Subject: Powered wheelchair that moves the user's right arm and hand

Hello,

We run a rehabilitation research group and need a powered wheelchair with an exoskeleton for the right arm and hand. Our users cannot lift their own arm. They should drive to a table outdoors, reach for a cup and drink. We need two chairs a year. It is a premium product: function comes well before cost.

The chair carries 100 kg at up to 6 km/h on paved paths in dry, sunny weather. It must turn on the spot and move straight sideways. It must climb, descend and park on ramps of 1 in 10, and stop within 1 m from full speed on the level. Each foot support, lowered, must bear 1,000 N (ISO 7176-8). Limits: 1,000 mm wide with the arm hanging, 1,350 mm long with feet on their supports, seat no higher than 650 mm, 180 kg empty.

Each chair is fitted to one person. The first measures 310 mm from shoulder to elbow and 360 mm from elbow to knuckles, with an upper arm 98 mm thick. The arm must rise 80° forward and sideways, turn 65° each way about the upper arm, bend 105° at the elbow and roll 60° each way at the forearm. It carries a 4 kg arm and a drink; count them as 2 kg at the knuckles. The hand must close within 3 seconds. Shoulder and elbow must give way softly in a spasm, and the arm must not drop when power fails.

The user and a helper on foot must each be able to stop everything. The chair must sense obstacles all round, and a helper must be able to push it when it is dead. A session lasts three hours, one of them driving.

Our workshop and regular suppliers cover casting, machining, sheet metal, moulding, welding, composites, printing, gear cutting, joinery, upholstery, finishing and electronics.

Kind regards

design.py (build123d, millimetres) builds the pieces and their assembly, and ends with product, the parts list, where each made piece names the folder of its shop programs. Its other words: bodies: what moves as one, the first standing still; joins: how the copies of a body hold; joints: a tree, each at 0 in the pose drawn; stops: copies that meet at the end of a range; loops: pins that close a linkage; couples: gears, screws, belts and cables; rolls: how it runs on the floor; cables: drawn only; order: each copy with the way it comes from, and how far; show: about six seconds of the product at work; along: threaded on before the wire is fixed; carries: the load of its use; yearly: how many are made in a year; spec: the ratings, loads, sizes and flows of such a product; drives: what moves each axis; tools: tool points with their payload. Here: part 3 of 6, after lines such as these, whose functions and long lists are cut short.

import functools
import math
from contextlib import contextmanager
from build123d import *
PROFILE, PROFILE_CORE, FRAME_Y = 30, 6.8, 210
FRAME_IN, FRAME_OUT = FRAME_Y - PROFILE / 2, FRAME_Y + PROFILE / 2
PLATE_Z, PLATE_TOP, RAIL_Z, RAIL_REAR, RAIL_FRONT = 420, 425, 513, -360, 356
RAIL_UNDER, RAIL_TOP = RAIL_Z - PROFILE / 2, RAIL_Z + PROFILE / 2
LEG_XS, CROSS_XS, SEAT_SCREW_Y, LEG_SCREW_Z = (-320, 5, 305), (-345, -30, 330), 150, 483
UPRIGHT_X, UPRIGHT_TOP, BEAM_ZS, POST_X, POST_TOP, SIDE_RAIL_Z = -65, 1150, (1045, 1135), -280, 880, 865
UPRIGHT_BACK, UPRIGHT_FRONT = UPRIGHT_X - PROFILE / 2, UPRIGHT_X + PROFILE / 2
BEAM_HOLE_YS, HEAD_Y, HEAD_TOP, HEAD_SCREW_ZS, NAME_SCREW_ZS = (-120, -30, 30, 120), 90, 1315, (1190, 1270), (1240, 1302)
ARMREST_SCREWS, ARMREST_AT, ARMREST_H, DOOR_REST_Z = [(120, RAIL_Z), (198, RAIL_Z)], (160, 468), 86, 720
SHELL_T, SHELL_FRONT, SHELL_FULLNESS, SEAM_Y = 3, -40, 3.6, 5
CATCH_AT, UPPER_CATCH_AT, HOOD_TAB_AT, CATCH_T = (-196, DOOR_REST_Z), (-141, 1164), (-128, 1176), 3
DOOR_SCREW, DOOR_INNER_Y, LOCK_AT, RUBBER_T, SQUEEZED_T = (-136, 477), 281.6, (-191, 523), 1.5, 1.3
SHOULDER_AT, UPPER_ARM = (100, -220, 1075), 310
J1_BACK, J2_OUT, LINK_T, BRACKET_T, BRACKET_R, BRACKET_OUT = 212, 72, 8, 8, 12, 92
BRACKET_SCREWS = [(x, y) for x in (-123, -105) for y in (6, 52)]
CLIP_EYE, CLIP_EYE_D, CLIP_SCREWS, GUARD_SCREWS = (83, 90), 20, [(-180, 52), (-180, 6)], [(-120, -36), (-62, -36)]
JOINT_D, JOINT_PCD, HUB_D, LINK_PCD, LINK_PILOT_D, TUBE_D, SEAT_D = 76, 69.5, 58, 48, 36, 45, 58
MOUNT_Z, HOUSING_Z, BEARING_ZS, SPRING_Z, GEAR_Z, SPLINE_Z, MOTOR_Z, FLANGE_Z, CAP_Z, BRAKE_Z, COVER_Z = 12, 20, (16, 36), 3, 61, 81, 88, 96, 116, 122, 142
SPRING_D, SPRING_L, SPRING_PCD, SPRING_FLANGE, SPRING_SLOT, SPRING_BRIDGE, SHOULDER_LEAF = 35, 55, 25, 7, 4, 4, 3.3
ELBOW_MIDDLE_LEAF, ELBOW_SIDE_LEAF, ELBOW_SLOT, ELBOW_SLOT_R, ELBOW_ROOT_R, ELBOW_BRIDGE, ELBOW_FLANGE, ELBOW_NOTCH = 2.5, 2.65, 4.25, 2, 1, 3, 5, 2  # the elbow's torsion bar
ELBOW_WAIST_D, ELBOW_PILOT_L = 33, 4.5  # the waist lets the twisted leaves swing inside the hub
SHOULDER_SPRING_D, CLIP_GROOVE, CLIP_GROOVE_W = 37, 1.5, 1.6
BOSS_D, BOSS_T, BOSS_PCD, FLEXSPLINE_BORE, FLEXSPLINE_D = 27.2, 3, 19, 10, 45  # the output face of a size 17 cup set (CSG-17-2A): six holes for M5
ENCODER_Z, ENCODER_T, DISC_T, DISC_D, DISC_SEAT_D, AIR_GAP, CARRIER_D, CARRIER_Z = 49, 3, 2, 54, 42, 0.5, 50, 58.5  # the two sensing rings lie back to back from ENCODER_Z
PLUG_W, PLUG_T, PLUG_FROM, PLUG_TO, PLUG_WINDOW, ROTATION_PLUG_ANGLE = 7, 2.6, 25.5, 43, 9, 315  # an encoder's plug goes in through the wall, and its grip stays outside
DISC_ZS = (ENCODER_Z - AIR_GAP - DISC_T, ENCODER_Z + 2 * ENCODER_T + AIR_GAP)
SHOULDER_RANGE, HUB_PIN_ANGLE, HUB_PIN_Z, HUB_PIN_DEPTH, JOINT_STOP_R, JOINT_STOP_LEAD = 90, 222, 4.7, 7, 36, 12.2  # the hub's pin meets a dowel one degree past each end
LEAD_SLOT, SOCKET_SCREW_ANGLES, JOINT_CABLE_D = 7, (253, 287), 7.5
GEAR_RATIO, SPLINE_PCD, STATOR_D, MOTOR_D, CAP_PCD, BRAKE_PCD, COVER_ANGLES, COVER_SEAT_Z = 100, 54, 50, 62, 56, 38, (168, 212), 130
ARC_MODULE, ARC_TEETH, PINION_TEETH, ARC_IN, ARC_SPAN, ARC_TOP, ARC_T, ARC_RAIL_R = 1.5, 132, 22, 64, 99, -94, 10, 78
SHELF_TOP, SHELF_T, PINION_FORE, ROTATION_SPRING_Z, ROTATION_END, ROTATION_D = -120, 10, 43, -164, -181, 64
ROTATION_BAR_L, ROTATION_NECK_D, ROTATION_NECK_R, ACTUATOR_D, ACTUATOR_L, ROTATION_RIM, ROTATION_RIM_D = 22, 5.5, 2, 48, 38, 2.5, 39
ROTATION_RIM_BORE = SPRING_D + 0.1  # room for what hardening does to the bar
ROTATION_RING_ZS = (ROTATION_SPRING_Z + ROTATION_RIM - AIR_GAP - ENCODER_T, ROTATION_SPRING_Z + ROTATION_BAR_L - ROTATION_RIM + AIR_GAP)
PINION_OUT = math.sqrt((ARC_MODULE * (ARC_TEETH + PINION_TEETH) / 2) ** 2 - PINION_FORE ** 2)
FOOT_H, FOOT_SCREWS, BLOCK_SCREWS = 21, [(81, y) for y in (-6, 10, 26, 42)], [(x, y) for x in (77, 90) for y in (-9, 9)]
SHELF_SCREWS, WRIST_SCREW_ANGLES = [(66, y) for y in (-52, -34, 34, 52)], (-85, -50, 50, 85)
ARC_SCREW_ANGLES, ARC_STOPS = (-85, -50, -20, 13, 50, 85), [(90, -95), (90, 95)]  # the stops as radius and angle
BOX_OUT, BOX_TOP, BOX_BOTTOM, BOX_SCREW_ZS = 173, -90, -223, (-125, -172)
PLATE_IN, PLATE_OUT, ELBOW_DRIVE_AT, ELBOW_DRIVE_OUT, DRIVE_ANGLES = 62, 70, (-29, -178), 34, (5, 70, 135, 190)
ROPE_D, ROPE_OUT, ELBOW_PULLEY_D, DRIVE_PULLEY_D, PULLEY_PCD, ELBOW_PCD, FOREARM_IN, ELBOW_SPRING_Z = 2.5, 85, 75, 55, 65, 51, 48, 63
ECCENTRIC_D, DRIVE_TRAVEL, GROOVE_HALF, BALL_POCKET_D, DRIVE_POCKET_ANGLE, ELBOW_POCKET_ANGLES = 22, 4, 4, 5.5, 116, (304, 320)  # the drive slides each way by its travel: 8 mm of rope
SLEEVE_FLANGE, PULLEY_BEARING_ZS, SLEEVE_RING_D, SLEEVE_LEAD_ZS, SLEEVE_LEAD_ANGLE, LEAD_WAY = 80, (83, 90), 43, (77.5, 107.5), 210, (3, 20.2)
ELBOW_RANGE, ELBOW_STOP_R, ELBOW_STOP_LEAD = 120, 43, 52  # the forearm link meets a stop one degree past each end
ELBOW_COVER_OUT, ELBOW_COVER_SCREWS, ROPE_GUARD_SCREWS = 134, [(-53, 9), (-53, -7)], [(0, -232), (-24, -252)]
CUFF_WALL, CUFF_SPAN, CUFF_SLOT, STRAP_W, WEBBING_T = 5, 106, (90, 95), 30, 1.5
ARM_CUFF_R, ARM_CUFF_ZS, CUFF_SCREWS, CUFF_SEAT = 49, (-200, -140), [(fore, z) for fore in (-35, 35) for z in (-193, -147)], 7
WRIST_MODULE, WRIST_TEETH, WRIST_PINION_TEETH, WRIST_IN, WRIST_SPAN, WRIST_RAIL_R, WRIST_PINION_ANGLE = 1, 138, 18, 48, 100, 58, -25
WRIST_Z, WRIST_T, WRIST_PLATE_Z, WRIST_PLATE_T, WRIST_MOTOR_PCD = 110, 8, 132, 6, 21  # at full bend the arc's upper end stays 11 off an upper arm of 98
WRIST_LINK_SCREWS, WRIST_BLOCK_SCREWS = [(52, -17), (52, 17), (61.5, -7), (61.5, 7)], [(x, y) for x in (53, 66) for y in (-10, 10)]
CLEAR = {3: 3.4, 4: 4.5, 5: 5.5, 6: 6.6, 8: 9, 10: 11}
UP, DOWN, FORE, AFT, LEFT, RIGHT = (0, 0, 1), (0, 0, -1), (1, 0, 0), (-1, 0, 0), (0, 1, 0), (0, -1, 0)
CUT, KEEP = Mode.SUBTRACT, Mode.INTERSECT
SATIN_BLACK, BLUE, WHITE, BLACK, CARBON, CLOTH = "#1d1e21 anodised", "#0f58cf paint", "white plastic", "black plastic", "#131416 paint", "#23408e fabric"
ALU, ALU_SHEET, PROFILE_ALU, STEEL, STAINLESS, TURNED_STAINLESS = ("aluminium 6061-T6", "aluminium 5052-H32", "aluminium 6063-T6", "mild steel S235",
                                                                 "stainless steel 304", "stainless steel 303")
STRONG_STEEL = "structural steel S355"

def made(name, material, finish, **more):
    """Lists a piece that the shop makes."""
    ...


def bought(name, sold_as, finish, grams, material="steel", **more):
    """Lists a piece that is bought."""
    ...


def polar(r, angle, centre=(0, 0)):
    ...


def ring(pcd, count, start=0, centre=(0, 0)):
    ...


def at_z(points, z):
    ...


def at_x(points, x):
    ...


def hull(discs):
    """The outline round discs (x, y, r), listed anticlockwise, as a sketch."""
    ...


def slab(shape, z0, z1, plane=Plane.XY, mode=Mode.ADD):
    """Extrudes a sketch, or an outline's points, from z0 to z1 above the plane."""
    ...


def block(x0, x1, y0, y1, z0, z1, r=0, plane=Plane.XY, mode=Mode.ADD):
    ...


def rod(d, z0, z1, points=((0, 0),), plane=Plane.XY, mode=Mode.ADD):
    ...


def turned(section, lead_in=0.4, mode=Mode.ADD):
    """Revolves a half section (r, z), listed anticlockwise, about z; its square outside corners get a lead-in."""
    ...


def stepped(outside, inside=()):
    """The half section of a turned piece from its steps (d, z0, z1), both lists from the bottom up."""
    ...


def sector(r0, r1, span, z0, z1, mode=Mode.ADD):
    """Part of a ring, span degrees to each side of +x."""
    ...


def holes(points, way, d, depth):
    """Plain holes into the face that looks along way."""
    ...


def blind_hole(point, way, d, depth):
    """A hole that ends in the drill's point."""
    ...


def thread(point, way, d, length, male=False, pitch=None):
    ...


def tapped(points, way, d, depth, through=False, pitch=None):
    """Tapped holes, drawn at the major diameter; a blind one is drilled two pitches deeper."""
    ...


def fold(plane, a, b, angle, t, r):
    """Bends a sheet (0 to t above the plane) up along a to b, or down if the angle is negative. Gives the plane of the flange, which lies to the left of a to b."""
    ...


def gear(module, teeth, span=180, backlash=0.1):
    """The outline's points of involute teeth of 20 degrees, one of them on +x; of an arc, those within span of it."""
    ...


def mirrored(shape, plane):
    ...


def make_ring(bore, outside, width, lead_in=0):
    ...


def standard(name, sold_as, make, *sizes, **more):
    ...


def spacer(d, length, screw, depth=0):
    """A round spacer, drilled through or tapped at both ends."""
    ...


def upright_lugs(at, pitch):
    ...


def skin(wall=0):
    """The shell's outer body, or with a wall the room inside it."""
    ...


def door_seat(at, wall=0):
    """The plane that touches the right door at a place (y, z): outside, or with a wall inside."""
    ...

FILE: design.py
@made("Right lock keeper", "PA12", "#0f58cf plastic")
def make_right_lock_keeper():
    face, seat = RAIL_REAR, door_seat(LOCK_AT).offset(-SHELL_T - RUBBER_T)
    with BuildPart() as part:
        rod(20, -34, 0, plane=seat)
        block(face - 16, face + 20, -192, -140, RAIL_UNDER, RAIL_TOP + 8)
        block(face, face + 60, -250, -100, 450, 560, mode=CUT)
        block(face, face + 2, -190, -160, RAIL_Z - 3.7, RAIL_Z + 3.7)
        rod(7, -16, 0, plane=seat, mode=CUT)
        holes([(face, -SEAT_SCREW_Y, RAIL_Z)], FORE, 3.7, 16)
    return part.part


@made("Left lock keeper", "PA12", "#0f58cf plastic")
def make_left_lock_keeper():
    return mirrored(make_right_lock_keeper(), Plane.XZ)


@bought("Door lock", "key lock with M6 draw stud and key", "chrome", 35, "zinc")
def make_door_lock():
    with BuildPart() as part:  # barrel, key and stud as one solid
        turned([(0, -14), (3, -14), (3, 0), (10, 0), (10, 3), (8, 7), (0, 7)], 0)
        slab([(-4, 6), (4, 6), (4, 12), (11, 16, 5), (11, 30, 8), (-11, 30, 8), (-11, 16, 5), (-4, 12)], -1, 1, Plane.XZ)
        rod(5, -1, 1, [(0, 24)], Plane.XZ, CUT)
        thread((0, 0, 0), UP, 6, 14, male=True)
    return part.part


@made("Right door rest", "PA12", "#0f58cf plastic")
def make_right_door_rest():
    face, seat = POST_X - PROFILE / 2, door_seat(CATCH_AT, SHELL_T)
    with BuildPart() as part:  # it carries the door's catch
        slab([(face, -FRAME_OUT + 1), (face, -FRAME_IN - 1), (face - 16, -FRAME_IN - 1, 4), (face - 110, -170), (face - 110, -188), (face - 60, -FRAME_OUT + 1)], DOOR_REST_Z - 12, DOOR_REST_Z + 12)
        block(face, face + 2, -FRAME_Y - 3.7, -FRAME_Y + 3.7, DOOR_REST_Z - 12, DOOR_REST_Z + 12)
        rod(32, -21, 0, plane=seat)
        holes([(face + 2, -FRAME_Y, DOOR_REST_Z)], FORE, 3.7, 20)
        add(skin(SHELL_T + 0.5), mode=KEEP)
        rod(23, -CATCH_T, 1, plane=seat, mode=CUT)
    return part.part


@made("Left door rest", "PA12", "#0f58cf plastic")
def make_left_door_rest():
    return mirrored(make_right_door_rest(), Plane.XZ)


@made("Right hood tab", "PA12", BLACK)
def make_right_hood_tab():
    with BuildPart() as part:  # it reaches out from under the hood, and carries the catch for the door's top
        rod(72, -13, 0, plane=door_seat(HOOD_TAB_AT))
        add(skin(SHELL_T + 0.1), mode=KEEP)
        rod(23, -CATCH_T, 1, plane=door_seat(UPPER_CATCH_AT, SHELL_T), mode=CUT)
    return part.part


@made("Left hood tab", "PA12", BLACK)
def make_left_hood_tab():
    return mirrored(make_right_hood_tab(), Plane.XZ)


@made("Hood bracket", "PA12", BLACK)
def make_hood_bracket():
    z = BEAM_ZS[1]
    with BuildPart() as part:
        block(UPRIGHT_BACK - 16, UPRIGHT_BACK, 18, 132, z - 15, z + 15)
        for y in (18, 70):
            slab([(UPRIGHT_BACK - 12, z - 15), (UPRIGHT_BACK - 12, 1250), (-300, 1250), (-300, 1150), (-200, 1195, 60), (-130, 1190, 30), (-112, z - 15)], -y - 10, -y, Plane.XZ)
        block(-170, -120, -90, 90, 1222, 1250)
        holes([(UPRIGHT_BACK, y, z) for y in BEAM_HOLE_YS[2:]], FORE, 4.3, 16)
        add(skin(SHELL_T + 0.1), mode=KEEP)
    return part.part


# ================================================================ series-elastic joint
SPRING_SCREWS, BOSS_SCREWS, LINK_SCREWS, JOINT_SCREWS = ring(SPRING_PCD, 4, 45), ring(BOSS_PCD, 6, 30), ring(LINK_PCD, 6), ring(JOINT_PCD, 6)
COVER_SCREWS = [polar(JOINT_PCD / 2, a) for a in COVER_ANGLES]
SOCKET_SCREWS = [polar(JOINT_PCD / 2, a) for a in SOCKET_SCREW_ANGLES]
JOINT_STOPS = [polar(JOINT_STOP_R, HUB_PIN_ANGLE + a) for a in (-JOINT_STOP_LEAD, SHOULDER_RANGE + JOINT_STOP_LEAD)]
CLIP_Z = BEARING_ZS[1] + 7


def spring_slots(leaf):
    """The middle lines (x, z) of the slots that leave five leaves in series between the two flanges."""
    near, far = (leaf + SPRING_SLOT) / 2, 1.5 * (leaf + SPRING_SLOT)
    low = SPRING_FLANGE + SPRING_SLOT / 2
    high, stop, out = SPRING_L - low, SPRING_SLOT + SPRING_BRIDGE, SHOULDER_SPRING_D / 2 + 2
    return [((out, low), (-far, low)), ((-far, low), (-far, high - stop)), ((near, low), (near, high - stop)),
            ((-out, high), (far, high)), ((far, high), (far, low + stop)), ((-near, high), (-near, low + stop))]


def torsion_spring(d, leaf, top_screws):
    with BuildPart() as part:
        turned(stepped([(d, 0, SPRING_L)]))
        tapped(at_z(SPRING_SCREWS, 0), DOWN, 5, 7.5)
        tapped(at_z(top_screws, SPRING_L), UP, 5, 7.5)
        for a, b in spring_slots(leaf):
            slab(hull([(*a, SPRING_SLOT / 2), (*b, SPRING_SLOT / 2)]), -d, d, Plane.XZ, CUT)
    return part.part


@made("Shoulder torsion bar", "alloy steel 42CrMo4", "blackened steel")
def make_shoulder_torsion_bar():
    return torsion_spring(SHOULDER_SPRING_D, SHOULDER_LEAF, BOSS_SCREWS)  # 420 N m/rad; 1040 MPa at the peak of 60 N m, against a yield of 1350


def elbow_spring_blank():
    with BuildPart() as part:
        turned(stepped([(SPRING_D, 0, ELBOW_PILOT_L), (ELBOW_WAIST_D, ELBOW_PILOT_L, SPRING_L - ELBOW_PILOT_L), (SPRING_D, SPRING_L - ELBOW_PILOT_L, SPRING_L)]))
    return part.part


def elbow_spring_cuts():
    """The outlines (x, z, corner radius) of the two eroded cuts that leave five leaves in series between the flanges."""
    near, lip, out = ELBOW_MIDDLE_LEAF / 2, ELBOW_FLANGE + ELBOW_NOTCH, SPRING_D / 2 + 2
    far, end, r = near + ELBOW_SLOT + ELBOW_SIDE_LEAF, SPRING_L - lip - ELBOW_BRIDGE, ELBOW_SLOT_R
    cut = [(out, ELBOW_FLANGE, 0), (out, lip, 0), (near + ELBOW_SLOT, lip, 0), (near + ELBOW_SLOT, end, r), (near, end, r), (near, lip, 0),
           (-far, lip, 0), (-far, end, r), (-far - ELBOW_SLOT, end, r), (-far - ELBOW_SLOT, ELBOW_FLANGE, ELBOW_ROOT_R)]
    return cut, [(-x, SPRING_L - z, corner) for x, z, corner in cut]


@made("Elbow torsion bar", "tool steel H13", "blackened steel")
def make_elbow_torsion_bar():
    with BuildPart() as part:  # the elbow's series spring of 109 N m/rad
        add(elbow_spring_blank())
        for cut in elbow_spring_cuts():
            slab(cut, -SPRING_D, SPRING_D, Plane.XZ, CUT)
        tapped(at_z(SPRING_SCREWS, 0), DOWN, 5, ELBOW_FLANGE, True)
        tapped(at_z(SPRING_SCREWS, SPRING_L), UP, 5, ELBOW_FLANGE, True)
    return part.part


@made("Joint housing", ALU, "aluminium")
def make_joint_housing():
    with BuildPart() as part:
        turned(stepped([(JOINT_D, HOUSING_Z, MOTOR_Z)],
                       [(SEAT_D, HOUSING_Z, CLIP_Z), (DISC_D + 1, CLIP_Z, ENCODER_Z), (SEAT_D, ENCODER_Z, CARRIER_Z), (61.02, CARRIER_Z, 64), (63, 64, MOTOR_Z)]))
        tapped(at_z(JOINT_SCREWS, HOUSING_Z), DOWN, 4, 10)
        tapped(at_z(JOINT_SCREWS, MOTOR_Z), UP, 3, 9)
        holes([(0, -JOINT_D / 2, ENCODER_Z + ENCODER_T)], RIGHT, PLUG_WINDOW + ENCODER_T, 12)  # the window for both encoders' plugs
    return part.part


@made("Output hub", "aluminium 7075-T6", "aluminium")
def make_output_hub():
    land, top = CLIP_Z + CLIP_GROOVE_W, DISC_ZS[0] + 3.5
    with BuildPart() as part:
        turned(stepped([(LINK_PILOT_D - 0.05, -3, 0), (HUB_D, 0, 11), (49, 11, BEARING_ZS[0]), (TUBE_D, BEARING_ZS[0], CLIP_Z), (TUBE_D - CLIP_GROOVE, CLIP_Z, land),
                        (TUBE_D, land, DISC_ZS[0]), (DISC_SEAT_D, DISC_ZS[0], top)],
                       [(8, -3, SPRING_Z), (SHOULDER_SPRING_D + 0.06, SPRING_Z, SPRING_Z + 4), (SHOULDER_SPRING_D + 2, SPRING_Z + 4, top)]))
        holes(at_z(SPRING_SCREWS, -3), DOWN, CLEAR[5], SPRING_Z + 3)
        tapped(at_z(LINK_SCREWS, 0), DOWN, 4, 7.5)
        blind_hole((*polar(HUB_D / 2, HUB_PIN_ANGLE), HUB_PIN_Z), (*polar(1, HUB_PIN_ANGLE), 0), 5.98, HUB_PIN_DEPTH)
    return part.part


@made("Gear carrier", "aluminium 7075-T6", "aluminium")
def make_gear_carrier():
    seat, collar, foot, top = SPRING_Z + SPRING_L, DISC_ZS[1] + DISC_T, DISC_ZS[1] - 1, CARRIER_Z + 5
    with BuildPart() as part:  # between torsion bar and flexspline: it runs in a bearing of its own, and its recess centres the flexspline's boss and clears the diaphragm
        turned(stepped([(DISC_SEAT_D, foot, collar), (CARRIER_D + 3, collar, CARRIER_Z), (CARRIER_D + 0.02, CARRIER_Z, top)],
                       [(SHOULDER_SPRING_D + 0.06, foot, seat), (8, seat, GEAR_Z), (BOSS_D + 0.02, GEAR_Z, top - 1), (FLEXSPLINE_D + 1, top - 1, top)]), 0.3)
        holes(at_z(BOSS_SCREWS, GEAR_Z), UP, CLEAR[5], GEAR_Z - seat)
    return part.part


@made("Inner spacer", ALU, "aluminium")
def make_inner_spacer():
    return make_ring(TUBE_D + 0.1, 49, BEARING_ZS[1] - BEARING_ZS[0] - 7, 0.4)


@made("Outer spacer", ALU, "aluminium")
def make_outer_spacer():
    return make_ring(54, SEAT_D - 0.1, BEARING_ZS[1] - BEARING_ZS[0] - 7, 0.4)


ENCODER = {"finish": "green plastic", "material": "FR4"}
PLUGGED_ENCODER = "inductive absolute encoder 19 bit, sensing ring 58 x 47 with a socket sunk in its rim, and its keyed latching plug of 6 poles"


@bought("Encoder ring", PLUGGED_ENCODER, grams=6, **ENCODER)
def make_encoder_ring():
    with BuildPart() as part:  # the socket looks along x
        add(make_ring(47, SEAT_D - 0.06, ENCODER_T, 0.3))
        block(PLUG_FROM, SEAT_D, -PLUG_W / 2, PLUG_W / 2, 0, ENCODER_T, mode=CUT)
    return part.part


@bought("Encoder plug", PLUGGED_ENCODER, WHITE, 0.5, "PA6")
def make_encoder_plug():
    with BuildPart() as part:
        block(PLUG_FROM, PLUG_TO, -PLUG_W / 2, PLUG_W / 2, (ENCODER_T - PLUG_T) / 2, (ENCODER_T + PLUG_T) / 2)
    return part.part


standard("Encoder ring 43", "inductive absolute encoder 19 bit, sensing ring 54 x 43, flat lead", make_ring, SLEEVE_RING_D + 0.06, DISC_D, ENCODER_T, 0.3, **ENCODER, grams=6)
for bore, grams in ((TUBE_D, 3), (DISC_SEAT_D, 4), (SPRING_D, 5)):
    standard(f"Encoder disc {bore}", f"encoder target disc {DISC_D} x {bore}", make_ring, bore + 0.06, DISC_D, DISC_T, **ENCODER, grams=grams)
STRAIN_WAVE = f"strain wave gear set size 17, {GEAR_RATIO}:1, high torque"


@bought("Flexspline", STRAIN_WAVE, "steel", 30)
def make_flexspline():
    floor = GEAR_Z + BOSS_T
    with BuildPart() as part:
        turned(stepped([(BOSS_D, GEAR_Z, floor - 0.5), (FLEXSPLINE_D, floor - 0.5, 87)], [(FLEXSPLINE_BORE, GEAR_Z, floor), (43.6, floor, 87)]), 0)
        holes(at_z(BOSS_SCREWS, floor), UP, CLEAR[5], BOSS_T)
    return part.part


@bought("Circular spline", STRAIN_WAVE, "steel", 60)
def make_circular_spline():
    with BuildPart() as part:
        turned(stepped([(59.98, SPLINE_Z, 87.5)], [(45.2, SPLINE_Z, 87.5)]), 0.3)
        holes(at_z(ring(SPLINE_PCD, 6, 30), 87.5), UP, CLEAR[3], 6.5)
    return part.part


@bought("Wave generator", STRAIN_WAVE, "steel", 55)
def make_wave_generator():
    with BuildPart() as part:
        turned(stepped([(43.4, 80, 86.5), (14, 86.5, 87)], [(8, 80, 87)]), 0)
        block(3.5, 5, -3, 3, 80, 87)
    return part.part


@made("Motor housing", ALU, SATIN_BLACK)
def make_motor_housing():
    with BuildPart() as part:
        turned(stepped([(62.96, 85, MOTOR_Z), (JOINT_D, MOTOR_Z, FLANGE_Z), (MOTOR_D, FLANGE_Z, CAP_Z)],
                       [(60, 85, 87.5), (16, 87.5, 89), (19, 89, FLANGE_Z), (STATOR_D, FLANGE_Z, CAP_Z)]))
        holes(at_z(JOINT_SCREWS, FLANGE_Z), UP, CLEAR[3], FLANGE_Z - MOTOR_Z)
        tapped(at_z(COVER_SCREWS + SOCKET_SCREWS, FLANGE_Z), UP, 3, FLANGE_Z - MOTOR_Z, True)
        tapped(at_z(ring(SPLINE_PCD, 6, 30), 87.5), DOWN, 3, 6.5)
        tapped(at_z(ring(CAP_PCD, 4, 20), CAP_Z), UP, 3, 7)
    return part.part


FRAMELESS_MOTOR = "frameless brushless motor 24 V 150 W, 0.5 N m rated and 1.4 peak, with Hall sensors"
standard("Motor stator", FRAMELESS_MOTOR, make_ring, 31, STATOR_D - 0.04, 18, 0.5, finish="copper", material="steel", grams=110)
standard("Motor rotor", FRAMELESS_MOTOR, make_ring, 18.04, 30, 14, finish="steel", material="steel", grams=45)

@made("Rotor shaft", TURNED_STAINLESS, "stainless steel")
def make_rotor_shaft():
    with BuildPart() as part:
        turned(stepped([(7.97, 80, 87), (10, 87, 94), (12.5, 94, 97), (18, 97, 113), (12.5, 113, CAP_Z), (10, CAP_Z, BRAKE_Z), (7.97, BRAKE_Z, 131)]), 0.3)
        for z0, z1 in ((80, 87), (BRAKE_Z, 131)):
            block(3.48, 5, -4, 4, z0, z1, mode=CUT)
    return part.part


@made("Motor cap", ALU, SATIN_BLACK)
def make_motor_cap():
    with BuildPart() as part:
        turned(stepped([(STATOR_D - 0.04, 114.5, CAP_Z), (MOTOR_D, CAP_Z, BRAKE_Z)], [(19, 114.5, 121.15), (16, 121.15, BRAKE_Z)]))  # the upper bearing floats
        slab(hull([(0, -STATOR_D / 2 + 6, LEAD_SLOT / 2), (0, -MOTOR_D, LEAD_SLOT / 2)]), 114.5, BRAKE_Z - 2, mode=CUT)  # the leads' way out from the end winding
        holes(at_z(ring(CAP_PCD, 4, 20), BRAKE_Z), UP, CLEAR[3], BRAKE_Z - CAP_Z)
        tapped(at_z(ring(BRAKE_PCD, 3, 65), BRAKE_Z), UP, 3, 7.5, True)
    return part.part


@bought("Joint socket", "keyed latching socket with its right-angle plug, 3 poles of 15 A and 16 for signals", BLACK, 8, "PBT")
def make_joint_socket():
    with BuildPart() as part:
        block(-13.5, 13.5, -JOINT_D / 2, -28, FLANGE_Z, FLANGE_Z + 2)
        rod(JOINT_D, FLANGE_Z, FLANGE_Z + 2, mode=KEEP)
        block(-6.5, 6.5, -46, -30, FLANGE_Z, FLANGE_Z + 14, 1)
        rod(MOTOR_D + 0.6, FLANGE_Z, FLANGE_Z + 14, mode=CUT)
        holes(at_z(SOCKET_SCREWS, FLANGE_Z + 2), UP, 3.2, 2)
    return part.part


BRAKE = "spring-applied brake 24 V 5 W 0.5 N m"


@bought("Brake body", BRAKE, "blackened steel", 85)
def make_brake_body():
    with BuildPart() as part:
        turned(stepped([(46, BRAKE_Z, 133)], [(16.2, BRAKE_Z, 133)]))
        holes(at_z(ring(BRAKE_PCD, 3, 65), 133), UP, CLEAR[3], 11)
    return part.part


@bought("Brake hub", BRAKE, "steel", 10)
def make_brake_hub():
    with BuildPart() as part:
        turned(stepped([(15.6, BRAKE_Z + 0.5, 131)], [(8, BRAKE_Z + 0.5, 131)]), 0)
        block(3.5, 5, -3, 3, BRAKE_Z + 0.5, 131)
    return part.part


def joint_seat():
    """The bore, register and screw holes by which a plate carries a joint housing and clamps its bearings."""
    rod(54, MOUNT_Z, HOUSING_Z, mode=CUT)
    rod(SEAT_D, BEARING_ZS[0], HOUSING_Z, mode=CUT)
    holes(at_z(JOINT_SCREWS, HOUSING_Z), UP, CLEAR[4], HOUSING_Z - MOUNT_Z)
    holes(at_z(JOINT_STOPS, HOUSING_Z), UP, 7.98, HOUSING_Z - MOUNT_Z)


def cover_bosses():
    """Two tubes in a joint's cover that stand on the motor's flange."""
    rod(6.6, FLANGE_Z, COVER_SEAT_Z, COVER_SCREWS)
    rod(9, COVER_SEAT_Z - 6, COVER_SEAT_Z, COVER_SCREWS)
    holes(at_z(COVER_SCREWS, COVER_Z), UP, CLEAR[3], COVER_Z - FLANGE_Z)
    holes(at_z(COVER_SCREWS, COVER_Z), UP, 6.4, COVER_Z - COVER_SEAT_Z)


# ================================================================ shoulder abduction; x outward, y up, z backward
J1_SPACERS = [(SHOULDER_AT[1] - y, z - SHOULDER_AT[2]) for y in BEAM_HOLE_YS[:2] for z in BEAM_ZS]
J1_X = SHOULDER_AT[0] - J1_BACK


@made("Shoulder mount", ALU, "aluminium")
def make_shoulder_mount():
    with BuildPart() as part:
        slab(hull([(0, 0, 43), (-4, 40, 32), (-190, 60, 15), (-190, -30, 15)]), MOUNT_Z, HOUSING_Z)
        joint_seat()
        holes(at_z(J1_SPACERS, HOUSING_Z), UP, CLEAR[6], HOUSING_Z - MOUNT_Z)
        block(-172, -118, -18, 48, MOUNT_Z, HOUSING_Z, 12, mode=CUT)
    return part.part


@made("Mount spacer", ALU, "aluminium")
def make_mount_spacer():
    return spacer(26, UPRIGHT_BACK - J1_X + MOUNT_Z, 6, 15)


def abduction_cover_body(wall):
    barrel = lambda z, r, rise: hull([(0, 0, r - wall), (0, rise, r - 2 - wall)]).moved(Pos(0, 0, z))
    with BuildPart() as part:
        loft([barrel(HOUSING_Z + 1 - wall, 46, 26), barrel(62, 46, 26), barrel(80 - wall, 41.5, 6), barrel(FLANGE_Z + 6 - wall, 41.5, 6)], ruled=True)
        with Locations((-3, -1)):
            turned([(0, FLANGE_Z), (37.5 - wall, FLANGE_Z), (37.5 - wall, 127 - wall / 2), (28 - wall / 2, COVER_Z - wall), (0, COVER_Z - wall)], 0)
        slab([(-55 + wall, 20 + wall, 6), (-3 - wall, 20 + wall, 6), (-3 - wall, 105 - wall, 10 - wall), (-55 + wall, 105 - wall, 10 - wall)], HOUSING_Z + 1 - wall, 100 - wall)
    return part.part


@made("Abduction cover", "PA12", BLUE)
def make_abduction_cover():
    with BuildPart() as part:
        add(abduction_cover_body(0))
        add(abduction_cover_body(2), mode=CUT)
        cover_bosses()
        block(-22, 10, -50, -28, HOUSING_Z, BRAKE_Z, mode=CUT)
    return part.part


# ================================================================ shoulder link and flexion; x forward, y up, z outward from the shoulder centre
@made("Shoulder bracket", STRONG_STEEL, "zinc steel")
def make_shoulder_bracket():
    rear = Plane((-J1_BACK + BRACKET_T, 0, 0), x_dir=(0, 0, 1), z_dir=(-1, 0, 0))
    start, low, high = BRACKET_OUT - BRACKET_R, -9, 69
    with BuildPart() as part:
        slab([polar(32, 270), (start - 14, low, 10), (start, low), (start, high), (start - 14, high, 10), polar(32, 120)], 0, BRACKET_T, rear)
        rod(64, 0, BRACKET_T, plane=rear)
        rod(LINK_PILOT_D + 0.2, 0, BRACKET_T, plane=rear, mode=CUT)
        rod(CLEAR[4], 0, BRACKET_T, LINK_SCREWS, rear, CUT)
        side = fold(rear, (start, high), (start, low), -90, BRACKET_T, BRACKET_R)
        length = J1_BACK - BRACKET_T - BRACKET_R - 92
        slab([(0, 0), (high - low, 0), (high - low, length, 12), (0, length, 12)], 0, BRACKET_T, side)
        for x, y in CLIP_SCREWS:  # the slots set the shoulder's depth
            slab(hull([(x, y, 3.3), (-102, y, 3.3)]), BRACKET_OUT, BRACKET_OUT + BRACKET_T, mode=CUT)
    return part.part


@made("Cable clip", "PA12", BLUE)
def make_cable_clip():
    with BuildPart() as part:
        block(-191, -170, -4, 72, 80, BRACKET_OUT, 3)
        block(-212, -160, CLIP_EYE[0] - 13, CLIP_EYE[0] + 13, CLIP_EYE[1] - 13, CLIP_EYE[1] + 13, 4)
        rod(CLIP_EYE_D, -212, -160, [CLIP_EYE], Plane.YZ, CUT)
        block(-212, -160, CLIP_EYE[0] - 3.5, CLIP_EYE[0] + 3.5, 70, CLIP_EYE[1], mode=CUT)  # the cables are pressed in through this slit, with their plugs on
        holes(at_z(CLIP_SCREWS, BRACKET_OUT), UP, 3.7, 12)
    return part.part


@made("Flexion plate", ALU, "dark grey anodised")
def make_flexion_plate():
    with BuildPart() as part:
        slab([(-135, -44, 6), (44, -44, 42), (44, 40, 30), (-30, 62, 20), (-135, 64, 10)], MOUNT_Z, HOUSING_Z)
        joint_seat()
        tapped(at_z(BRACKET_SCREWS, HOUSING_Z), UP, 6, HOUSING_Z - MOUNT_Z, True)
        tapped(at_z(GUARD_SCREWS, HOUSING_Z), UP, 3, HOUSING_Z - MOUNT_Z, True)
    return part.part


@made("Cable guard", "PA12", WHITE)
def make_cable_guard():
    with BuildPart() as part:
        block(-128, -50, -47, -32, 0, 4)
        block(-128, -50, -47, -44.3, -12, 0)
        holes(at_z(GUARD_SCREWS, 4), UP, CLEAR[3], 4)
    return part.part


def flexion_cover_body(wall):
    def drum(z, drop, grow=0):
        r = grow - wall
        return hull([(-34, -42 - drop, 9 + r), (4, -drop * 0.6, 50 + r), (-28, 58 - drop, 14 + r)]).moved(Pos(0, 0, z))

    def crest(z, drop, grow=0):
        r = grow - wall
        return hull([(-16, 52 - drop, 8 + r), (52, 50 - drop, 10 + r), (52, 70 - drop, 10 + r), (6, 86 - drop, 10 + r)]).moved(Pos(0, 0, z))
    top = COVER_Z - wall
    with BuildPart() as part:
        loft([drum(HOUSING_Z + 1 - wall, 0), drum(top - 4, 10), drum(top, 10, -3)], ruled=True)
        split(bisect_by=Plane((-27, 0, COVER_Z), z_dir=(-1, -0.15, 0.7)).offset(-wall), keep=Keep.BOTTOM)
        loft([crest(40 + wall, 0), crest(top + 4, 8), crest(top + 8, 8, -3)], ruled=True)
    return part.part


@made("Flexion cover", "PA12", BLUE)
def make_flexion_cover():
    with BuildPart() as part:
        add(flexion_cover_body(0))
        add(flexion_cover_body(2), mode=CUT)
        cover_bosses()
        block(-48, -36, -34, 34, HOUSING_Z, HOUSING_Z + 13, mode=CUT)
        block(-50, -20, -62, -38, HOUSING_Z, 52, mode=CUT)
    return part.part


# ================================================================ upper arm and shoulder rotation
@made("Upper arm link", ALU, "white paint")
def make_upper_arm_link():
    inner, step = J2_OUT - LINK_T, ARC_TOP + FOOT_H
    with BuildPart() as part:
        slab([(-26, -20), (-13, -64, 8), (-13, ARC_TOP), (50, ARC_TOP), (74, -62, 8), (114, -58, 3), (108, -40, 3), (46, -34, 20), (26, 20)], inner, J2_OUT)
        rod(66, inner, J2_OUT)
        block(-13, 50, ARC_TOP, step, J2_OUT, 88)
        rod(LINK_PILOT_D, inner, J2_OUT, mode=CUT)
        holes(at_z(LINK_SCREWS, J2_OUT), UP, CLEAR[4], LINK_T)
        holes([(fore, step, out) for out, fore in FOOT_SCREWS], LEFT, CLEAR[5], FOOT_H)
    return part.part


# From here to the box, z runs up the arm, x outward and y forward.
ARC_UNDER, SHELF_UNDER = ARC_TOP - ARC_T, SHELF_TOP - SHELF_T
PINION_AT = (PINION_OUT, PINION_FORE)
HOUSING_SCREWS = ring(50, 4)
PINION_GUARD_SCREWS = [polar(26, a, PINION_AT) for a in (-45, 45)]


def toothed_arc(module, teeth, inner, span, z0, z1):
    with BuildPart() as part:
        slab([*gear(module, teeth, span), (-10, 0)], z0, z1)
        sector(inner, module * (teeth / 2 + 2), span, z0, z1, KEEP)
    return part.part


@made("Rotation arc", "aluminium 7075-T6", "aluminium")
def make_rotation_arc():
    with BuildPart() as part:
        add(toothed_arc(ARC_MODULE, ARC_TEETH, ARC_IN, ARC_SPAN, ARC_UNDER, ARC_TOP))
        tapped(at_z(FOOT_SCREWS, ARC_TOP), UP, 5, ARC_T, True)
        with Locations(*[(*polar(ARC_RAIL_R, a), ARC_TOP) for a in ARC_SCREW_ANGLES]):
            CounterSinkHole(CLEAR[4] / 2, 4.6, counter_sink_angle=90)
        holes([(*polar(*stop), ARC_TOP) for stop in ARC_STOPS], UP, 5.98, ARC_T)
    return part.part


def guide_rail(r, width, height, span, screw=0, angles=(), play=0):
    """A curved rail that stands on z = 0, with a waist for its block's balls."""
    half = width / 2 + play
    with BuildPart() as part:
        sector(r - half + 1.5, r + half - 1.5, span, 0, height + play)
        sector(r - half, r + half, span, 0.65 * height - play, height + play)
        sector(r - half, r + half, span, 0, 0.2 * height)
        if screw:
            tapped([(*polar(r, a), 0) for a in angles], DOWN, screw, height, True)
    return part.part


ARC_GUIDE = f"curved ball guide size 15, R {ARC_RAIL_R}, rail and long block, static moments 58 N m"
WRIST_GUIDE = f"curved ball guide size 12, R {WRIST_RAIL_R}, rail and long block, static moments 36 N m"
ARC_RAIL, WRIST_RAIL = (ARC_RAIL_R, 15, 9.5), (WRIST_RAIL_R, 12, 8)


@bought("Rotation guide rail", ARC_GUIDE, "steel", 260)
def make_rotation_guide_rail():
    return guide_rail(*ARC_RAIL, ARC_SPAN, 4, [-a for a in ARC_SCREW_ANGLES])  # it hangs under the arc


@bought("Rotation guide block", ARC_GUIDE, "steel", 90)
def make_rotation_guide_block():
    top = ARC_UNDER - SHELF_TOP
    with BuildPart() as part:
        sector(62, 96, 17, 3, top)
        add(guide_rail(*ARC_RAIL, 30, play=0.04), mode=CUT)
        tapped(at_z(BLOCK_SCREWS, top), UP, 4, 4.1)
    return part.part


@made("Carriage shelf", ALU, SATIN_BLACK)
def make_carriage_shelf():
    with BuildPart() as part:
        slab([(PLATE_IN - 2, -60, 3), (100, -60, 15), (142, 10, 20), (142, 74, 20), (PLATE_IN - 2, 74, 8)], SHELF_UNDER, SHELF_TOP)
        rod(30, SHELF_UNDER, SHELF_TOP, [PINION_AT], mode=CUT)
        holes(at_z(BLOCK_SCREWS + ring(50, 4, 0, PINION_AT), SHELF_TOP), UP, CLEAR[4], SHELF_T)
        holes(at_z(SHELF_SCREWS, SHELF_TOP), UP, CLEAR[5], SHELF_T)
        tapped([(142, PINION_FORE, BOX_SCREW_ZS[0])], FORE, 3, 4.5)
        tapped(at_z(PINION_GUARD_SCREWS, SHELF_TOP), UP, 3, SHELF_T, True)
    return part.part


ACTUATOR_ANGLES, ACTUATOR_SCREW_Z = (45, 135, 315), ROTATION_END + 3.5


@made("Rotation housing", ALU, SATIN_BLACK)
def make_rotation_housing():
    with BuildPart() as part:
        turned(stepped([(ROTATION_D, ROTATION_END, SHELF_UNDER), (29.96, SHELF_UNDER, -107.5)], [(SEAT_D, ROTATION_END, -141), (ROTATION_RIM_D + 2, -141, -132), (20, -132, -119), (23.99, -119, -107.5)]))
        tapped(at_z(HOUSING_SCREWS, SHELF_UNDER), UP, 4, 7.5)
        for a in ACTUATOR_ANGLES:
            holes([(*polar(ROTATION_D / 2, a), ACTUATOR_SCREW_Z)], (*polar(1, a), 0), CLEAR[3], 4)
        tapped([(ROTATION_D / 2, 0, BOX_SCREW_ZS[1])], FORE, 3, 4, True)
        holes([(*polar(ROTATION_D / 2, ROTATION_PLUG_ANGLE), z + ENCODER_T / 2) for z in ROTATION_RING_ZS], (*polar(1, ROTATION_PLUG_ANGLE), 0), PLUG_WINDOW, 13)  # a window for each encoder's plug
    return part.part


@made("Encoder spacer", ALU, "aluminium")
def make_encoder_spacer():
    return make_ring(DISC_D + 1, SEAT_D - 0.1, ROTATION_RING_ZS[1] - ROTATION_RING_ZS[0] - ENCODER_T, 0.3)


@made("Rotation torsion bar", "alloy steel 42CrMo4", "blackened steel")
def make_rotation_torsion_bar():
    low, high = SPRING_FLANGE, ROTATION_BAR_L - SPRING_FLANGE
    with BuildPart() as part:  # a stiff bar that measures the pinion's torque (190 counts at the rated one); this axis yields by its torque loop
        turned(stepped([(SPRING_D, 0, low), (ROTATION_NECK_D, low, high), (SPRING_D, high, ROTATION_BAR_L)]))
        fillet(part.edges().filter_by(GeomType.CIRCLE).filter_by(lambda e: e.radius < ROTATION_NECK_D), ROTATION_NECK_R)
        tapped(at_z(SPRING_SCREWS, 0), DOWN, 5, SPRING_FLANGE, True)
        tapped(at_z(SPRING_SCREWS, ROTATION_BAR_L), UP, 5, SPRING_FLANGE, True)
    return part.part


@made("Pinion shaft", "steel C45", "steel")
def make_pinion_shaft():
    foot = ROTATION_SPRING_Z + ROTATION_BAR_L
    with BuildPart() as part:
        recess = [(0, foot), (ROTATION_RIM_BORE / 2, foot), (ROTATION_RIM_BORE / 2, foot - ROTATION_RIM)]  # its rim centres the torsion bar and stops the encoder's disc
        turned(recess + stepped([(ROTATION_RIM_D, foot - ROTATION_RIM, foot + 4), (15, foot + 4, -119), (12, -119, -99.2)])[:-1], 0.3)
        with BuildSketch() as flats:
            Circle(8)
            RegularPolygon(4.97, 6, major_radius=False, mode=CUT)
        slab(flats.sketch, -107.2, -99, mode=CUT)
        holes(at_z(SPRING_SCREWS, foot + 4), UP, CLEAR[5], 4)
        tapped([(0, 0, -99.2)], UP, 6, 12)
    return part.part


@made("Rotation pinion", "steel C45", "steel")
def make_rotation_pinion():
    with BuildPart() as part:
        slab(gear(ARC_MODULE, PINION_TEETH), -105, ARC_TOP)
        rod(15, -107, -105)
        rod(14, -99, ARC_TOP, mode=CUT)
        slab(ring(20 / math.sqrt(3), 6), -107, -99, mode=CUT)
    return part.part


@made("Spring adapter", "steel C45", "steel")
def make_spring_adapter():
    z = ROTATION_SPRING_Z
    with BuildPart() as part:
        turned(stepped([(15, z - 9, z - 4), (ROTATION_RIM_D, z - 4, z + ROTATION_RIM)], [(8, z - 9, z), (ROTATION_RIM_BORE, z, z + ROTATION_RIM)]), 0.3)
        block(0, 5.4, -1.5, 1.5, z - 9, z, mode=CUT)  # keyway, DIN 6885
        holes(at_z(SPRING_SCREWS, z), UP, CLEAR[5], 4)
    return part.part


ROTATION_ACTUATOR = "flat brushless actuator 24 V 70 W, 5 N m rated and 11 peak at its shaft: strain wave gear size 11, 100:1, multi-turn absolute encoder, brake 10 N m at the shaft, keyed plug"


@bought("Rotation actuator case", ROTATION_ACTUATOR, "black paint", 340, "aluminium")
def make_rotation_actuator_case():
    end = ROTATION_END - ACTUATOR_L
    with BuildPart() as part:
        turned(stepped([(42, end, end + 4), (ACTUATOR_D, end + 4, ROTATION_END - 4), (ROTATION_D, ROTATION_END - 4, ROTATION_END), (SEAT_D - 0.05, ROTATION_END, ROTATION_END + 7)]))
        rod(8.04, ROTATION_END - 10, ROTATION_END + 7, mode=CUT)
        for a in ACTUATOR_ANGLES:
            tapped([(*polar(SEAT_D / 2, a), ACTUATOR_SCREW_Z)], (*polar(1, a), 0), 3, 7)
    return part.part


@bought("Rotation actuator shaft", ROTATION_ACTUATOR, "steel", 10)
def make_rotation_actuator_shaft():
    with BuildPart() as part:
        rod(7.98, ROTATION_END - 9.9, ROTATION_SPRING_Z - 0.5)
        block(0, 5.2, -1.48, 1.48, ROTATION_SPRING_Z - 9, ROTATION_SPRING_Z - 1)
    return part.part


@made("Pinion guard", "PA12", BLACK)
def make_pinion_guard():
    top, low = BOX_TOP - 2.2, ARC_UNDER - 4
    with BuildPart() as part:  # it fills both nips to within 2 mm of the teeth
        rod(62, low, top, [PINION_AT])
        rod(9, SHELF_TOP, low, PINION_GUARD_SCREWS)
        rod(ARC_MODULE * (PINION_TEETH + 2) + 3, low, ARC_TOP + 0.5, [PINION_AT], mode=CUT)
        rod(ARC_MODULE * (ARC_TEETH + 2) + 4, low, top, mode=CUT)
        holes(at_z(PINION_GUARD_SCREWS, top), UP, CLEAR[3], top - SHELF_TOP)
        holes(at_z(PINION_GUARD_SCREWS, top), UP, 6.4, top - low)
    return part.part


def box_outline(wall):
    return [(104 - 2 * wall, -97 + 0.2 * wall), (BOX_OUT - wall, -65 + 0.7 * wall, 5 - wall), (BOX_OUT - wall, 72 - 0.6 * wall, 5 - wall), (150, 79 - wall, 20), (104 - 2 * wall, 79 - wall)]


@made("Upper arm box", "PA12", BLUE)
def make_upper_arm_box():
    with BuildPart() as part:
        slab(box_outline(0), BOX_BOTTOM, BOX_TOP)
        fillet(part.edges().group_by(Axis.Z)[-1].filter_by(lambda e: e.center().X > 105), 3)
        slab(box_outline(2), BOX_BOTTOM + 2, BOX_TOP - 2, mode=CUT)
        block(90, 148, -70, 77, BOX_BOTTOM, BOX_BOTTOM + 2, mode=CUT)
        for z, seat in zip(BOX_SCREW_ZS, (142, PINION_OUT + ROTATION_D / 2)):
            rod(8, seat, BOX_OUT - 1, [(PINION_FORE, z)], Plane.YZ)
            holes([(BOX_OUT, PINION_FORE, z)], FORE, CLEAR[3], BOX_OUT - seat)
            holes([(BOX_OUT, PINION_FORE, z)], FORE, 6, BOX_OUT - seat - 27)
            slab(hull([(PINION_FORE, z - 18, 3.2), (PINION_FORE, z, 3.2)]), BOX_OUT - 1, BOX_OUT, Plane.YZ, CUT)
    return part.part


# ================================================================ elbow; x forward, y up the arm, z outward
ELBOW_AT = (0, -UPPER_ARM)
DRIVE_SCREWS = [polar(JOINT_PCD / 2, a) for a in DRIVE_ANGLES]
DRIVE_SLOTS = [upright_lugs((x + ELBOW_DRIVE_AT[0], y + ELBOW_DRIVE_AT[1]), 2 * DRIVE_TRAVEL) for x, y in DRIVE_SCREWS]
ECCENTRIC_AT = (ELBOW_DRIVE_AT[0], ELBOW_DRIVE_AT[1] - (JOINT_D + ECCENTRIC_D) / 2)
ECCENTRIC_SCREW = (ECCENTRIC_AT[0] + DRIVE_TRAVEL, ECCENTRIC_AT[1])
ELBOW_STOPS = [polar(ELBOW_STOP_R, bend - 90, ELBOW_AT) for bend in (-ELBOW_STOP_LEAD, ELBOW_RANGE + ELBOW_STOP_LEAD)]


def shifted(points, by):
    return [(x + by[0], y + by[1]) for x, y in points]


@made("Elbow plate", ALU, SATIN_BLACK)
def make_elbow_plate():
    with BuildPart() as part:
        slab([(-70, SHELF_UNDER, 3), (-70, -215, 20), (-62, -335, 10), (-25, -351, 20), (41, -351, 40), (41, -220, 60), (60, -160, 30),
              (60, SHELF_UNDER, 3)], PLATE_IN, PLATE_OUT)
        rod(48, PLATE_IN, PLATE_OUT, [ELBOW_AT], mode=CUT)
        rod(SEAT_D, PLATE_IN, PLATE_OUT - 2, [ELBOW_AT], mode=CUT)
        rod(20, PLATE_IN, PLATE_OUT, [ELBOW_DRIVE_AT], mode=CUT)
        holes(at_z(shifted(JOINT_SCREWS, ELBOW_AT), PLATE_OUT), UP, CLEAR[4], LINK_T)
        block(-PLUG_WINDOW / 2 - 2, PLUG_WINDOW / 2 + 2, -352, -UPPER_ARM - 26, PLATE_IN, PLATE_OUT - 2, mode=CUT)  # an open channel for the encoder's plug
        tapped(at_z(shifted(ELBOW_COVER_SCREWS, ELBOW_AT) + ROPE_GUARD_SCREWS, PLATE_OUT), UP, 3, LINK_T, True)
        tapped(at_z(CUFF_SCREWS, PLATE_OUT), UP, 4, LINK_T, True)
        holes(at_z(ELBOW_STOPS, PLATE_OUT), UP, 7.98, LINK_T)
        for ends in DRIVE_SLOTS:  # the drive slides in these slots to tension the rope
            slab(hull([(*p, CLEAR[4] / 2) for p in ends]), PLATE_IN, PLATE_OUT, mode=CUT)
        tapped(at_z([ECCENTRIC_SCREW], PLATE_OUT), UP, 6, LINK_T, True)
        tapped([(fore, SHELF_UNDER, out) for out, fore in SHELF_SCREWS], LEFT, 5, 12)
    return part.part


DRIVE_FOOT = PLATE_OUT - ELBOW_DRIVE_OUT
DRIVE_HOUSING_Z, DRIVE_BEARING_ZS = DRIVE_FOOT + LINK_T, (DRIVE_FOOT + 4, GEAR_Z - 5)  # a bearing on each side of the rope


@made("Drive foot", ALU, SATIN_BLACK)
def make_drive_foot():
    seat = DRIVE_BEARING_ZS[0]
    with BuildPart() as part:
        turned(stepped([(JOINT_D, DRIVE_FOOT, DRIVE_HOUSING_Z), (62.96, DRIVE_HOUSING_Z, seat + 6)], [(20, DRIVE_FOOT, seat), (23.99, seat, seat + 6)]))
        holes(at_z(DRIVE_SCREWS, DRIVE_HOUSING_Z), UP, CLEAR[4], LINK_T)
    return part.part


@made("Elbow drive housing", ALU, SATIN_BLACK)
def make_elbow_drive_housing():
    seat, shoulder = DRIVE_BEARING_ZS[1] - 0.5, GEAR_Z + 0.2
    with BuildPart() as part:
        turned(stepped([(JOINT_D, DRIVE_HOUSING_Z, MOTOR_Z)], [(63, DRIVE_HOUSING_Z, seat), (44.01, seat, shoulder), (41, shoulder, 62.5), (63, 62.5, MOTOR_Z)]))
        slab([(0, 0), polar(90, 208), polar(90, 270), polar(90, 355)], DRIVE_HOUSING_Z, seat, mode=CUT)  # the rope's window
        tapped(at_z(DRIVE_SCREWS, DRIVE_HOUSING_Z), DOWN, 4, 10)
        tapped(at_z(JOINT_SCREWS, MOTOR_Z), UP, 3, 9)
    return part.part


def rope_groove(d, z):
    half = ROPE_D / 2 + 0.25
    return [(d + 3, z - GROOVE_HALF, z - half), (d - ROPE_D, z - half, z + half), (d + 3, z + half, z + GROOVE_HALF)]


def ball_pocket(d, z, angle):
    """The seat of one of the rope's balls, across a pulley's groove."""
    holes([(*polar(d / 2 + 2, angle), z)], (*polar(1, angle), 0), BALL_POCKET_D, 5)


@made("Drive pulley", "aluminium 7075-T6", "aluminium")
def make_drive_pulley():
    z, (lower, upper) = ROPE_OUT - ELBOW_DRIVE_OUT, DRIVE_BEARING_ZS
    with BuildPart() as part:  # the spigot at its top centres the flexspline
        turned(stepped([(12.01, lower, lower + 6), (15, lower + 6, z - GROOVE_HALF), *rope_groove(DRIVE_PULLEY_D, z), (37.5, z + GROOVE_HALF, upper), (SPRING_D + 0.02, upper, GEAR_Z),
                        (FLEXSPLINE_BORE - 0.02, GEAR_Z, GEAR_Z + BOSS_T - 0.5)]), 0.3)
        tapped(at_z(BOSS_SCREWS, GEAR_Z), UP, 5, 8)
        ball_pocket(DRIVE_PULLEY_D, z, DRIVE_POCKET_ANGLE)
    return part.part


@made("Rope tensioner", TURNED_STAINLESS, "stainless steel")
def make_rope_tensioner():
    with BuildPart() as part:  # an eccentric, turned by a pin key: it pushes the drive away from the elbow and backs it up
        turned(stepped([(ECCENTRIC_D, 0, LINK_T)]))
        holes([(DRIVE_TRAVEL, 0, LINK_T)], UP, CLEAR[6], LINK_T)
        holes([(-6, 0, LINK_T)], UP, 4, LINK_T)
    return part.part


@bought("Elbow rope", "steel rope 2.5 mm 7 x 19, with a swaged ball in the middle and at each end", "steel", 12, flexible=True)
def make_elbow_rope():
    # The middle ball sits in the drive pulley's pocket, the end balls in the elbow pulley's; one closed loop without balls here
    path = hull([(*ELBOW_AT, ELBOW_PULLEY_D / 2 + 0.02), (*ELBOW_DRIVE_AT, DRIVE_PULLEY_D / 2 + 0.02)]).outer_wire()
    with BuildPart() as part:
        with BuildSketch(Plane(path @ 0, z_dir=path % 0)):
            Circle(ROPE_D / 2)
        sweep(path=path)
    return part.part


PULLEY_TOP, PULLEY_CLIP_Z = ELBOW_SPRING_Z + SPRING_L, PULLEY_BEARING_ZS[1] + 7
CAP_FOOT = PULLEY_TOP - 2.5
SLEEVE_TOP, HUB_DISC_Z = CAP_FOOT - DISC_T - AIR_GAP, PLATE_OUT - 2 - ENCODER_T - AIR_GAP - DISC_T


@made("Elbow sleeve", "aluminium 7075-T6", "aluminium")
def make_elbow_sleeve():
    land, seat, (width, reach) = PULLEY_CLIP_Z + CLIP_GROOVE_W, SLEEVE_TOP - ENCODER_T, LEAD_WAY
    with BuildPart() as part:
        turned(stepped([(JOINT_D, PLATE_OUT, SLEEVE_FLANGE), (49, SLEEVE_FLANGE, PULLEY_BEARING_ZS[0]), (TUBE_D, PULLEY_BEARING_ZS[0], PULLEY_CLIP_Z), (TUBE_D - CLIP_GROOVE, PULLEY_CLIP_Z, land),
                        (TUBE_D, land, seat), (SLEEVE_RING_D, seat, SLEEVE_TOP)], [(51, PLATE_OUT, 75), (46, 75, 79), (38, 79, SLEEVE_TOP)]))
        block(0, reach, -width / 2, width / 2, 79, SLEEVE_TOP, mode=CUT)  # the encoder's flat lead runs in by one hole, down this groove and out by the other
        holes([(JOINT_D / 2, 0, z) for z in SLEEVE_LEAD_ZS], FORE, width, JOINT_D / 2 - 18)
        tapped(at_z(ring(JOINT_PCD, 6, 30), PLATE_OUT), DOWN, 4, SLEEVE_FLANGE - PLATE_OUT, True)
    return part.part


@made("Elbow hub", TURNED_STAINLESS, "stainless steel")
def make_elbow_hub():
    face = FOREARM_IN + LINK_T
    with BuildPart() as part:
        turned(stepped([(LINK_PILOT_D - 0.05, face - 3, face), (HUB_D, face, 61), (46.8, 61, HUB_DISC_Z), (TUBE_D, HUB_DISC_Z, 68), (43, 68, PLATE_OUT), (40.01, PLATE_OUT, 75),
                        (40 - CLIP_GROOVE, 75, 75 + CLIP_GROOVE_W), (40.01, 75 + CLIP_GROOVE_W, 78)],
                       [(8, face - 3, ELBOW_SPRING_Z), (SPRING_D + 0.06, ELBOW_SPRING_Z, 65), (36, 65, 78)]), 0.3)
        holes(at_z(SPRING_SCREWS, face - 3), DOWN, CLEAR[5], 10)
        tapped(at_z(ring(ELBOW_PCD, 6), face), DOWN, 4, 5, True)
    return part.part


@made("Elbow pulley", "aluminium 7075-T6", "aluminium")
def make_elbow_pulley():
    with BuildPart() as part:
        turned(stepped([*rope_groove(ELBOW_PULLEY_D, ROPE_OUT), (71, ROPE_OUT + GROOVE_HALF, PULLEY_TOP)],
                       [(54, ROPE_OUT - GROOVE_HALF, PULLEY_BEARING_ZS[0]), (SEAT_D - 0.02, PULLEY_BEARING_ZS[0], PULLEY_TOP)]), 0.3)
        tapped(at_z(ring(PULLEY_PCD, 6), PULLEY_TOP), UP, 3, 8)
        for angle in ELBOW_POCKET_ANGLES:
            ball_pocket(ELBOW_PULLEY_D, ROPE_OUT, angle)
    return part.part


@made("Pulley cap", "aluminium 7075-T6", "aluminium")
def make_pulley_cap():
    with BuildPart() as part:
        turned(stepped([(SEAT_D - 0.05, CAP_FOOT, PULLEY_TOP), (71, PULLEY_TOP, PULLEY_TOP + 5)], [(SPRING_D + 0.06, CAP_FOOT, PULLEY_TOP), (8, PULLEY_TOP, PULLEY_TOP + 5)]))
        holes(at_z(SPRING_SCREWS, PULLEY_TOP + 5), UP, CLEAR[5], 5)
        holes(at_z(ring(PULLEY_PCD, 6), PULLEY_TOP + 5), UP, CLEAR[3], 5)
    return part.part


def elbow_cover_body(wall):
    section = lambda z, grow: hull([(3, 0, 49 + grow - wall), (-56, 28, 10 + grow - wall), (-56, -26, 10 + grow - wall)]).moved(Pos(0, 0, z))
    top = ELBOW_COVER_OUT - wall
    with BuildPart() as part:
        loft([section(PLATE_OUT + 2 - wall, 0), section(top - 6, 0), section(top - 2, -1.5), section(top, -5)], ruled=True)
    return part.part


@made("Elbow cover", "PA12", BLUE)
def make_elbow_cover():
    seat = PLATE_OUT + 60
    with BuildPart() as part:
        add(elbow_cover_body(0))
        add(elbow_cover_body(2), mode=CUT)
        block(-48, 34, 18, 60, PLATE_OUT, ROPE_OUT + 6, mode=CUT)
        block(-39, -29, -55, -30, PLATE_OUT, 106, mode=CUT)
        rod(9, seat, ELBOW_COVER_OUT - 1, ELBOW_COVER_SCREWS)
        holes(at_z(ELBOW_COVER_SCREWS, ELBOW_COVER_OUT), UP, CLEAR[3], ELBOW_COVER_OUT - seat)
    return part.part


def rope_room(wall):
    return hull([(*ELBOW_AT, ELBOW_PULLEY_D / 2 + 3.5 + wall), (*ELBOW_DRIVE_AT, DRIVE_PULLEY_D / 2 + 3.5 + wall)])


@made("Rope guard", "PA12", BLACK)
def make_rope_guard():
    top = ROPE_OUT + 6
    with BuildPart() as part:
        slab(rope_room(2), PLATE_OUT, top)
        slab(rope_room(0), PLATE_OUT, top - 2, mode=CUT)
        rod(9, PLATE_OUT, top, ROPE_GUARD_SCREWS)
        holes(at_z(ROPE_GUARD_SCREWS, top), UP, CLEAR[3], top - PLATE_OUT)
        slab(hull([(*p, JOINT_D / 2 + 0.5) for p in upright_lugs(ELBOW_DRIVE_AT, 2 * DRIVE_TRAVEL)]), PLATE_OUT, top, mode=CUT)
        slab(hull([(3, -UPPER_ARM, 50), (-56, 28 - UPPER_ARM, 11), (-56, -26 - UPPER_ARM, 11)]), PLATE_OUT, top, mode=CUT)
        block(PINION_FORE - ACTUATOR_D / 2 - 0.3, PINION_FORE, ROTATION_END - ACTUATOR_L - 0.5, ROTATION_END, PLATE_OUT, top, mode=CUT)  # it goes on past the rotation actuator
    return part.part


def cuff_shell(r, z0, z1):
    """A cuff of bore radius r, open toward -x, with a slot for its strap near each tip."""
    middle = (z0 + z1) / 2
    with BuildPart() as part:
        rod(2 * (r + CUFF_WALL), z0, z1, [(CUFF_WALL, 0)])
        sector(r, r + CUFF_WALL, CUFF_SPAN, z0, z1)
        sector(r, r + 3 * CUFF_WALL, CUFF_SPAN, z0, z1, KEEP)
        for side in (-1, 1):
            slab([(0, 0), *[polar(2 * r, side * a) for a in CUFF_SLOT[::side]]], middle - STRAP_W / 2 - 1, middle + STRAP_W / 2 + 1, mode=CUT)
    return part.part


def cuff_strap(r, z0, z1):
    """A strap across a cuff's mouth, which looks along +x here, with an eye round each of the cuff's bars."""
    low, t = (z0 + z1 - STRAP_W) / 2, WEBBING_T
    with BuildPart() as part:
        sector(r - t, r + CUFF_WALL + t, 182 - CUFF_SLOT[1], low, low + STRAP_W)
        sector(r, r + CUFF_WALL, 180 - CUFF_SLOT[1], low, low + STRAP_W, CUT)
        sector(r, r + CUFF_WALL, 180 - CUFF_SPAN, low, low + STRAP_W)
        sector(r, r + CUFF_WALL + t, 178 - CUFF_SPAN, low, low + STRAP_W, CUT)
    return part.part


@made("Upper arm cuff", "PA12", WHITE)
def make_upper_arm_cuff():
    with BuildPart() as part:  # z runs up the arm
        add(cuff_shell(ARM_CUFF_R, *ARM_CUFF_ZS))
        for fore, z in CUFF_SCREWS:
            block(28, PLATE_IN, fore - 8, fore + 8, z - 7, z + 7, 2)
        rod(2 * ARM_CUFF_R, *ARM_CUFF_ZS, mode=CUT)
        for ends in DRIVE_SLOTS[:2]:  # room for the heads of the drive's screws
            slab(hull([(*p, 5.5) for p in ends]), PLATE_IN - 5.5, PLATE_IN, Plane.YZ, CUT)
        holes(at_x(CUFF_SCREWS, PLATE_IN), FORE, CLEAR[4], 40)
        holes(at_x(CUFF_SCREWS, PLATE_IN - CUFF_SEAT), FORE, 8.5, 33)
    return part.part


@bought("Upper arm strap", "hook-and-loop strap 30 mm", "dark grey fabric", 10, "fabric")
def make_upper_arm_strap():
    return cuff_strap(ARM_CUFF_R, *ARM_CUFF_ZS)

# ================================================================ forearm; x along it, y up, z outward
@made("Forearm link", ALU, SATIN_BLACK)
def make_forearm_link():
    face = FOREARM_IN + LINK_T
    with BuildPart() as part:
        slab(hull([(0, 0, 32), (WRIST_Z - 2, -21, 2), (WRIST_Z - 2, 21, 2)]), FOREARM_IN, face)
        block(WRIST_Z - 14, WRIST_Z, -22, 22, face, face + 10, 2)  # a foot for the arc's two rows of screws
        rod(LINK_PILOT_D, FOREARM_IN, face, mode=CUT)
        holes(at_z(ring(ELBOW_PCD, 6), face), UP, CLEAR[4], LINK_T)
        tapped([(WRIST_Z, -down, out) for out, down in WRIST_LINK_SCREWS], FORE, 4, 10)
    return part.part


# For the arc and its carriage, z runs along the forearm, x outward and y down.
WRIST_FRONT, WRIST_PLATE_FRONT = WRIST_Z + WRIST_T, WRIST_PLATE_Z + WRIST_PLATE_T
WRIST_PINION_AT = polar(WRIST_MODULE * (WRIST_TEETH + WRIST_PINION_TEETH) / 2, WRIST_PINION_ANGLE)
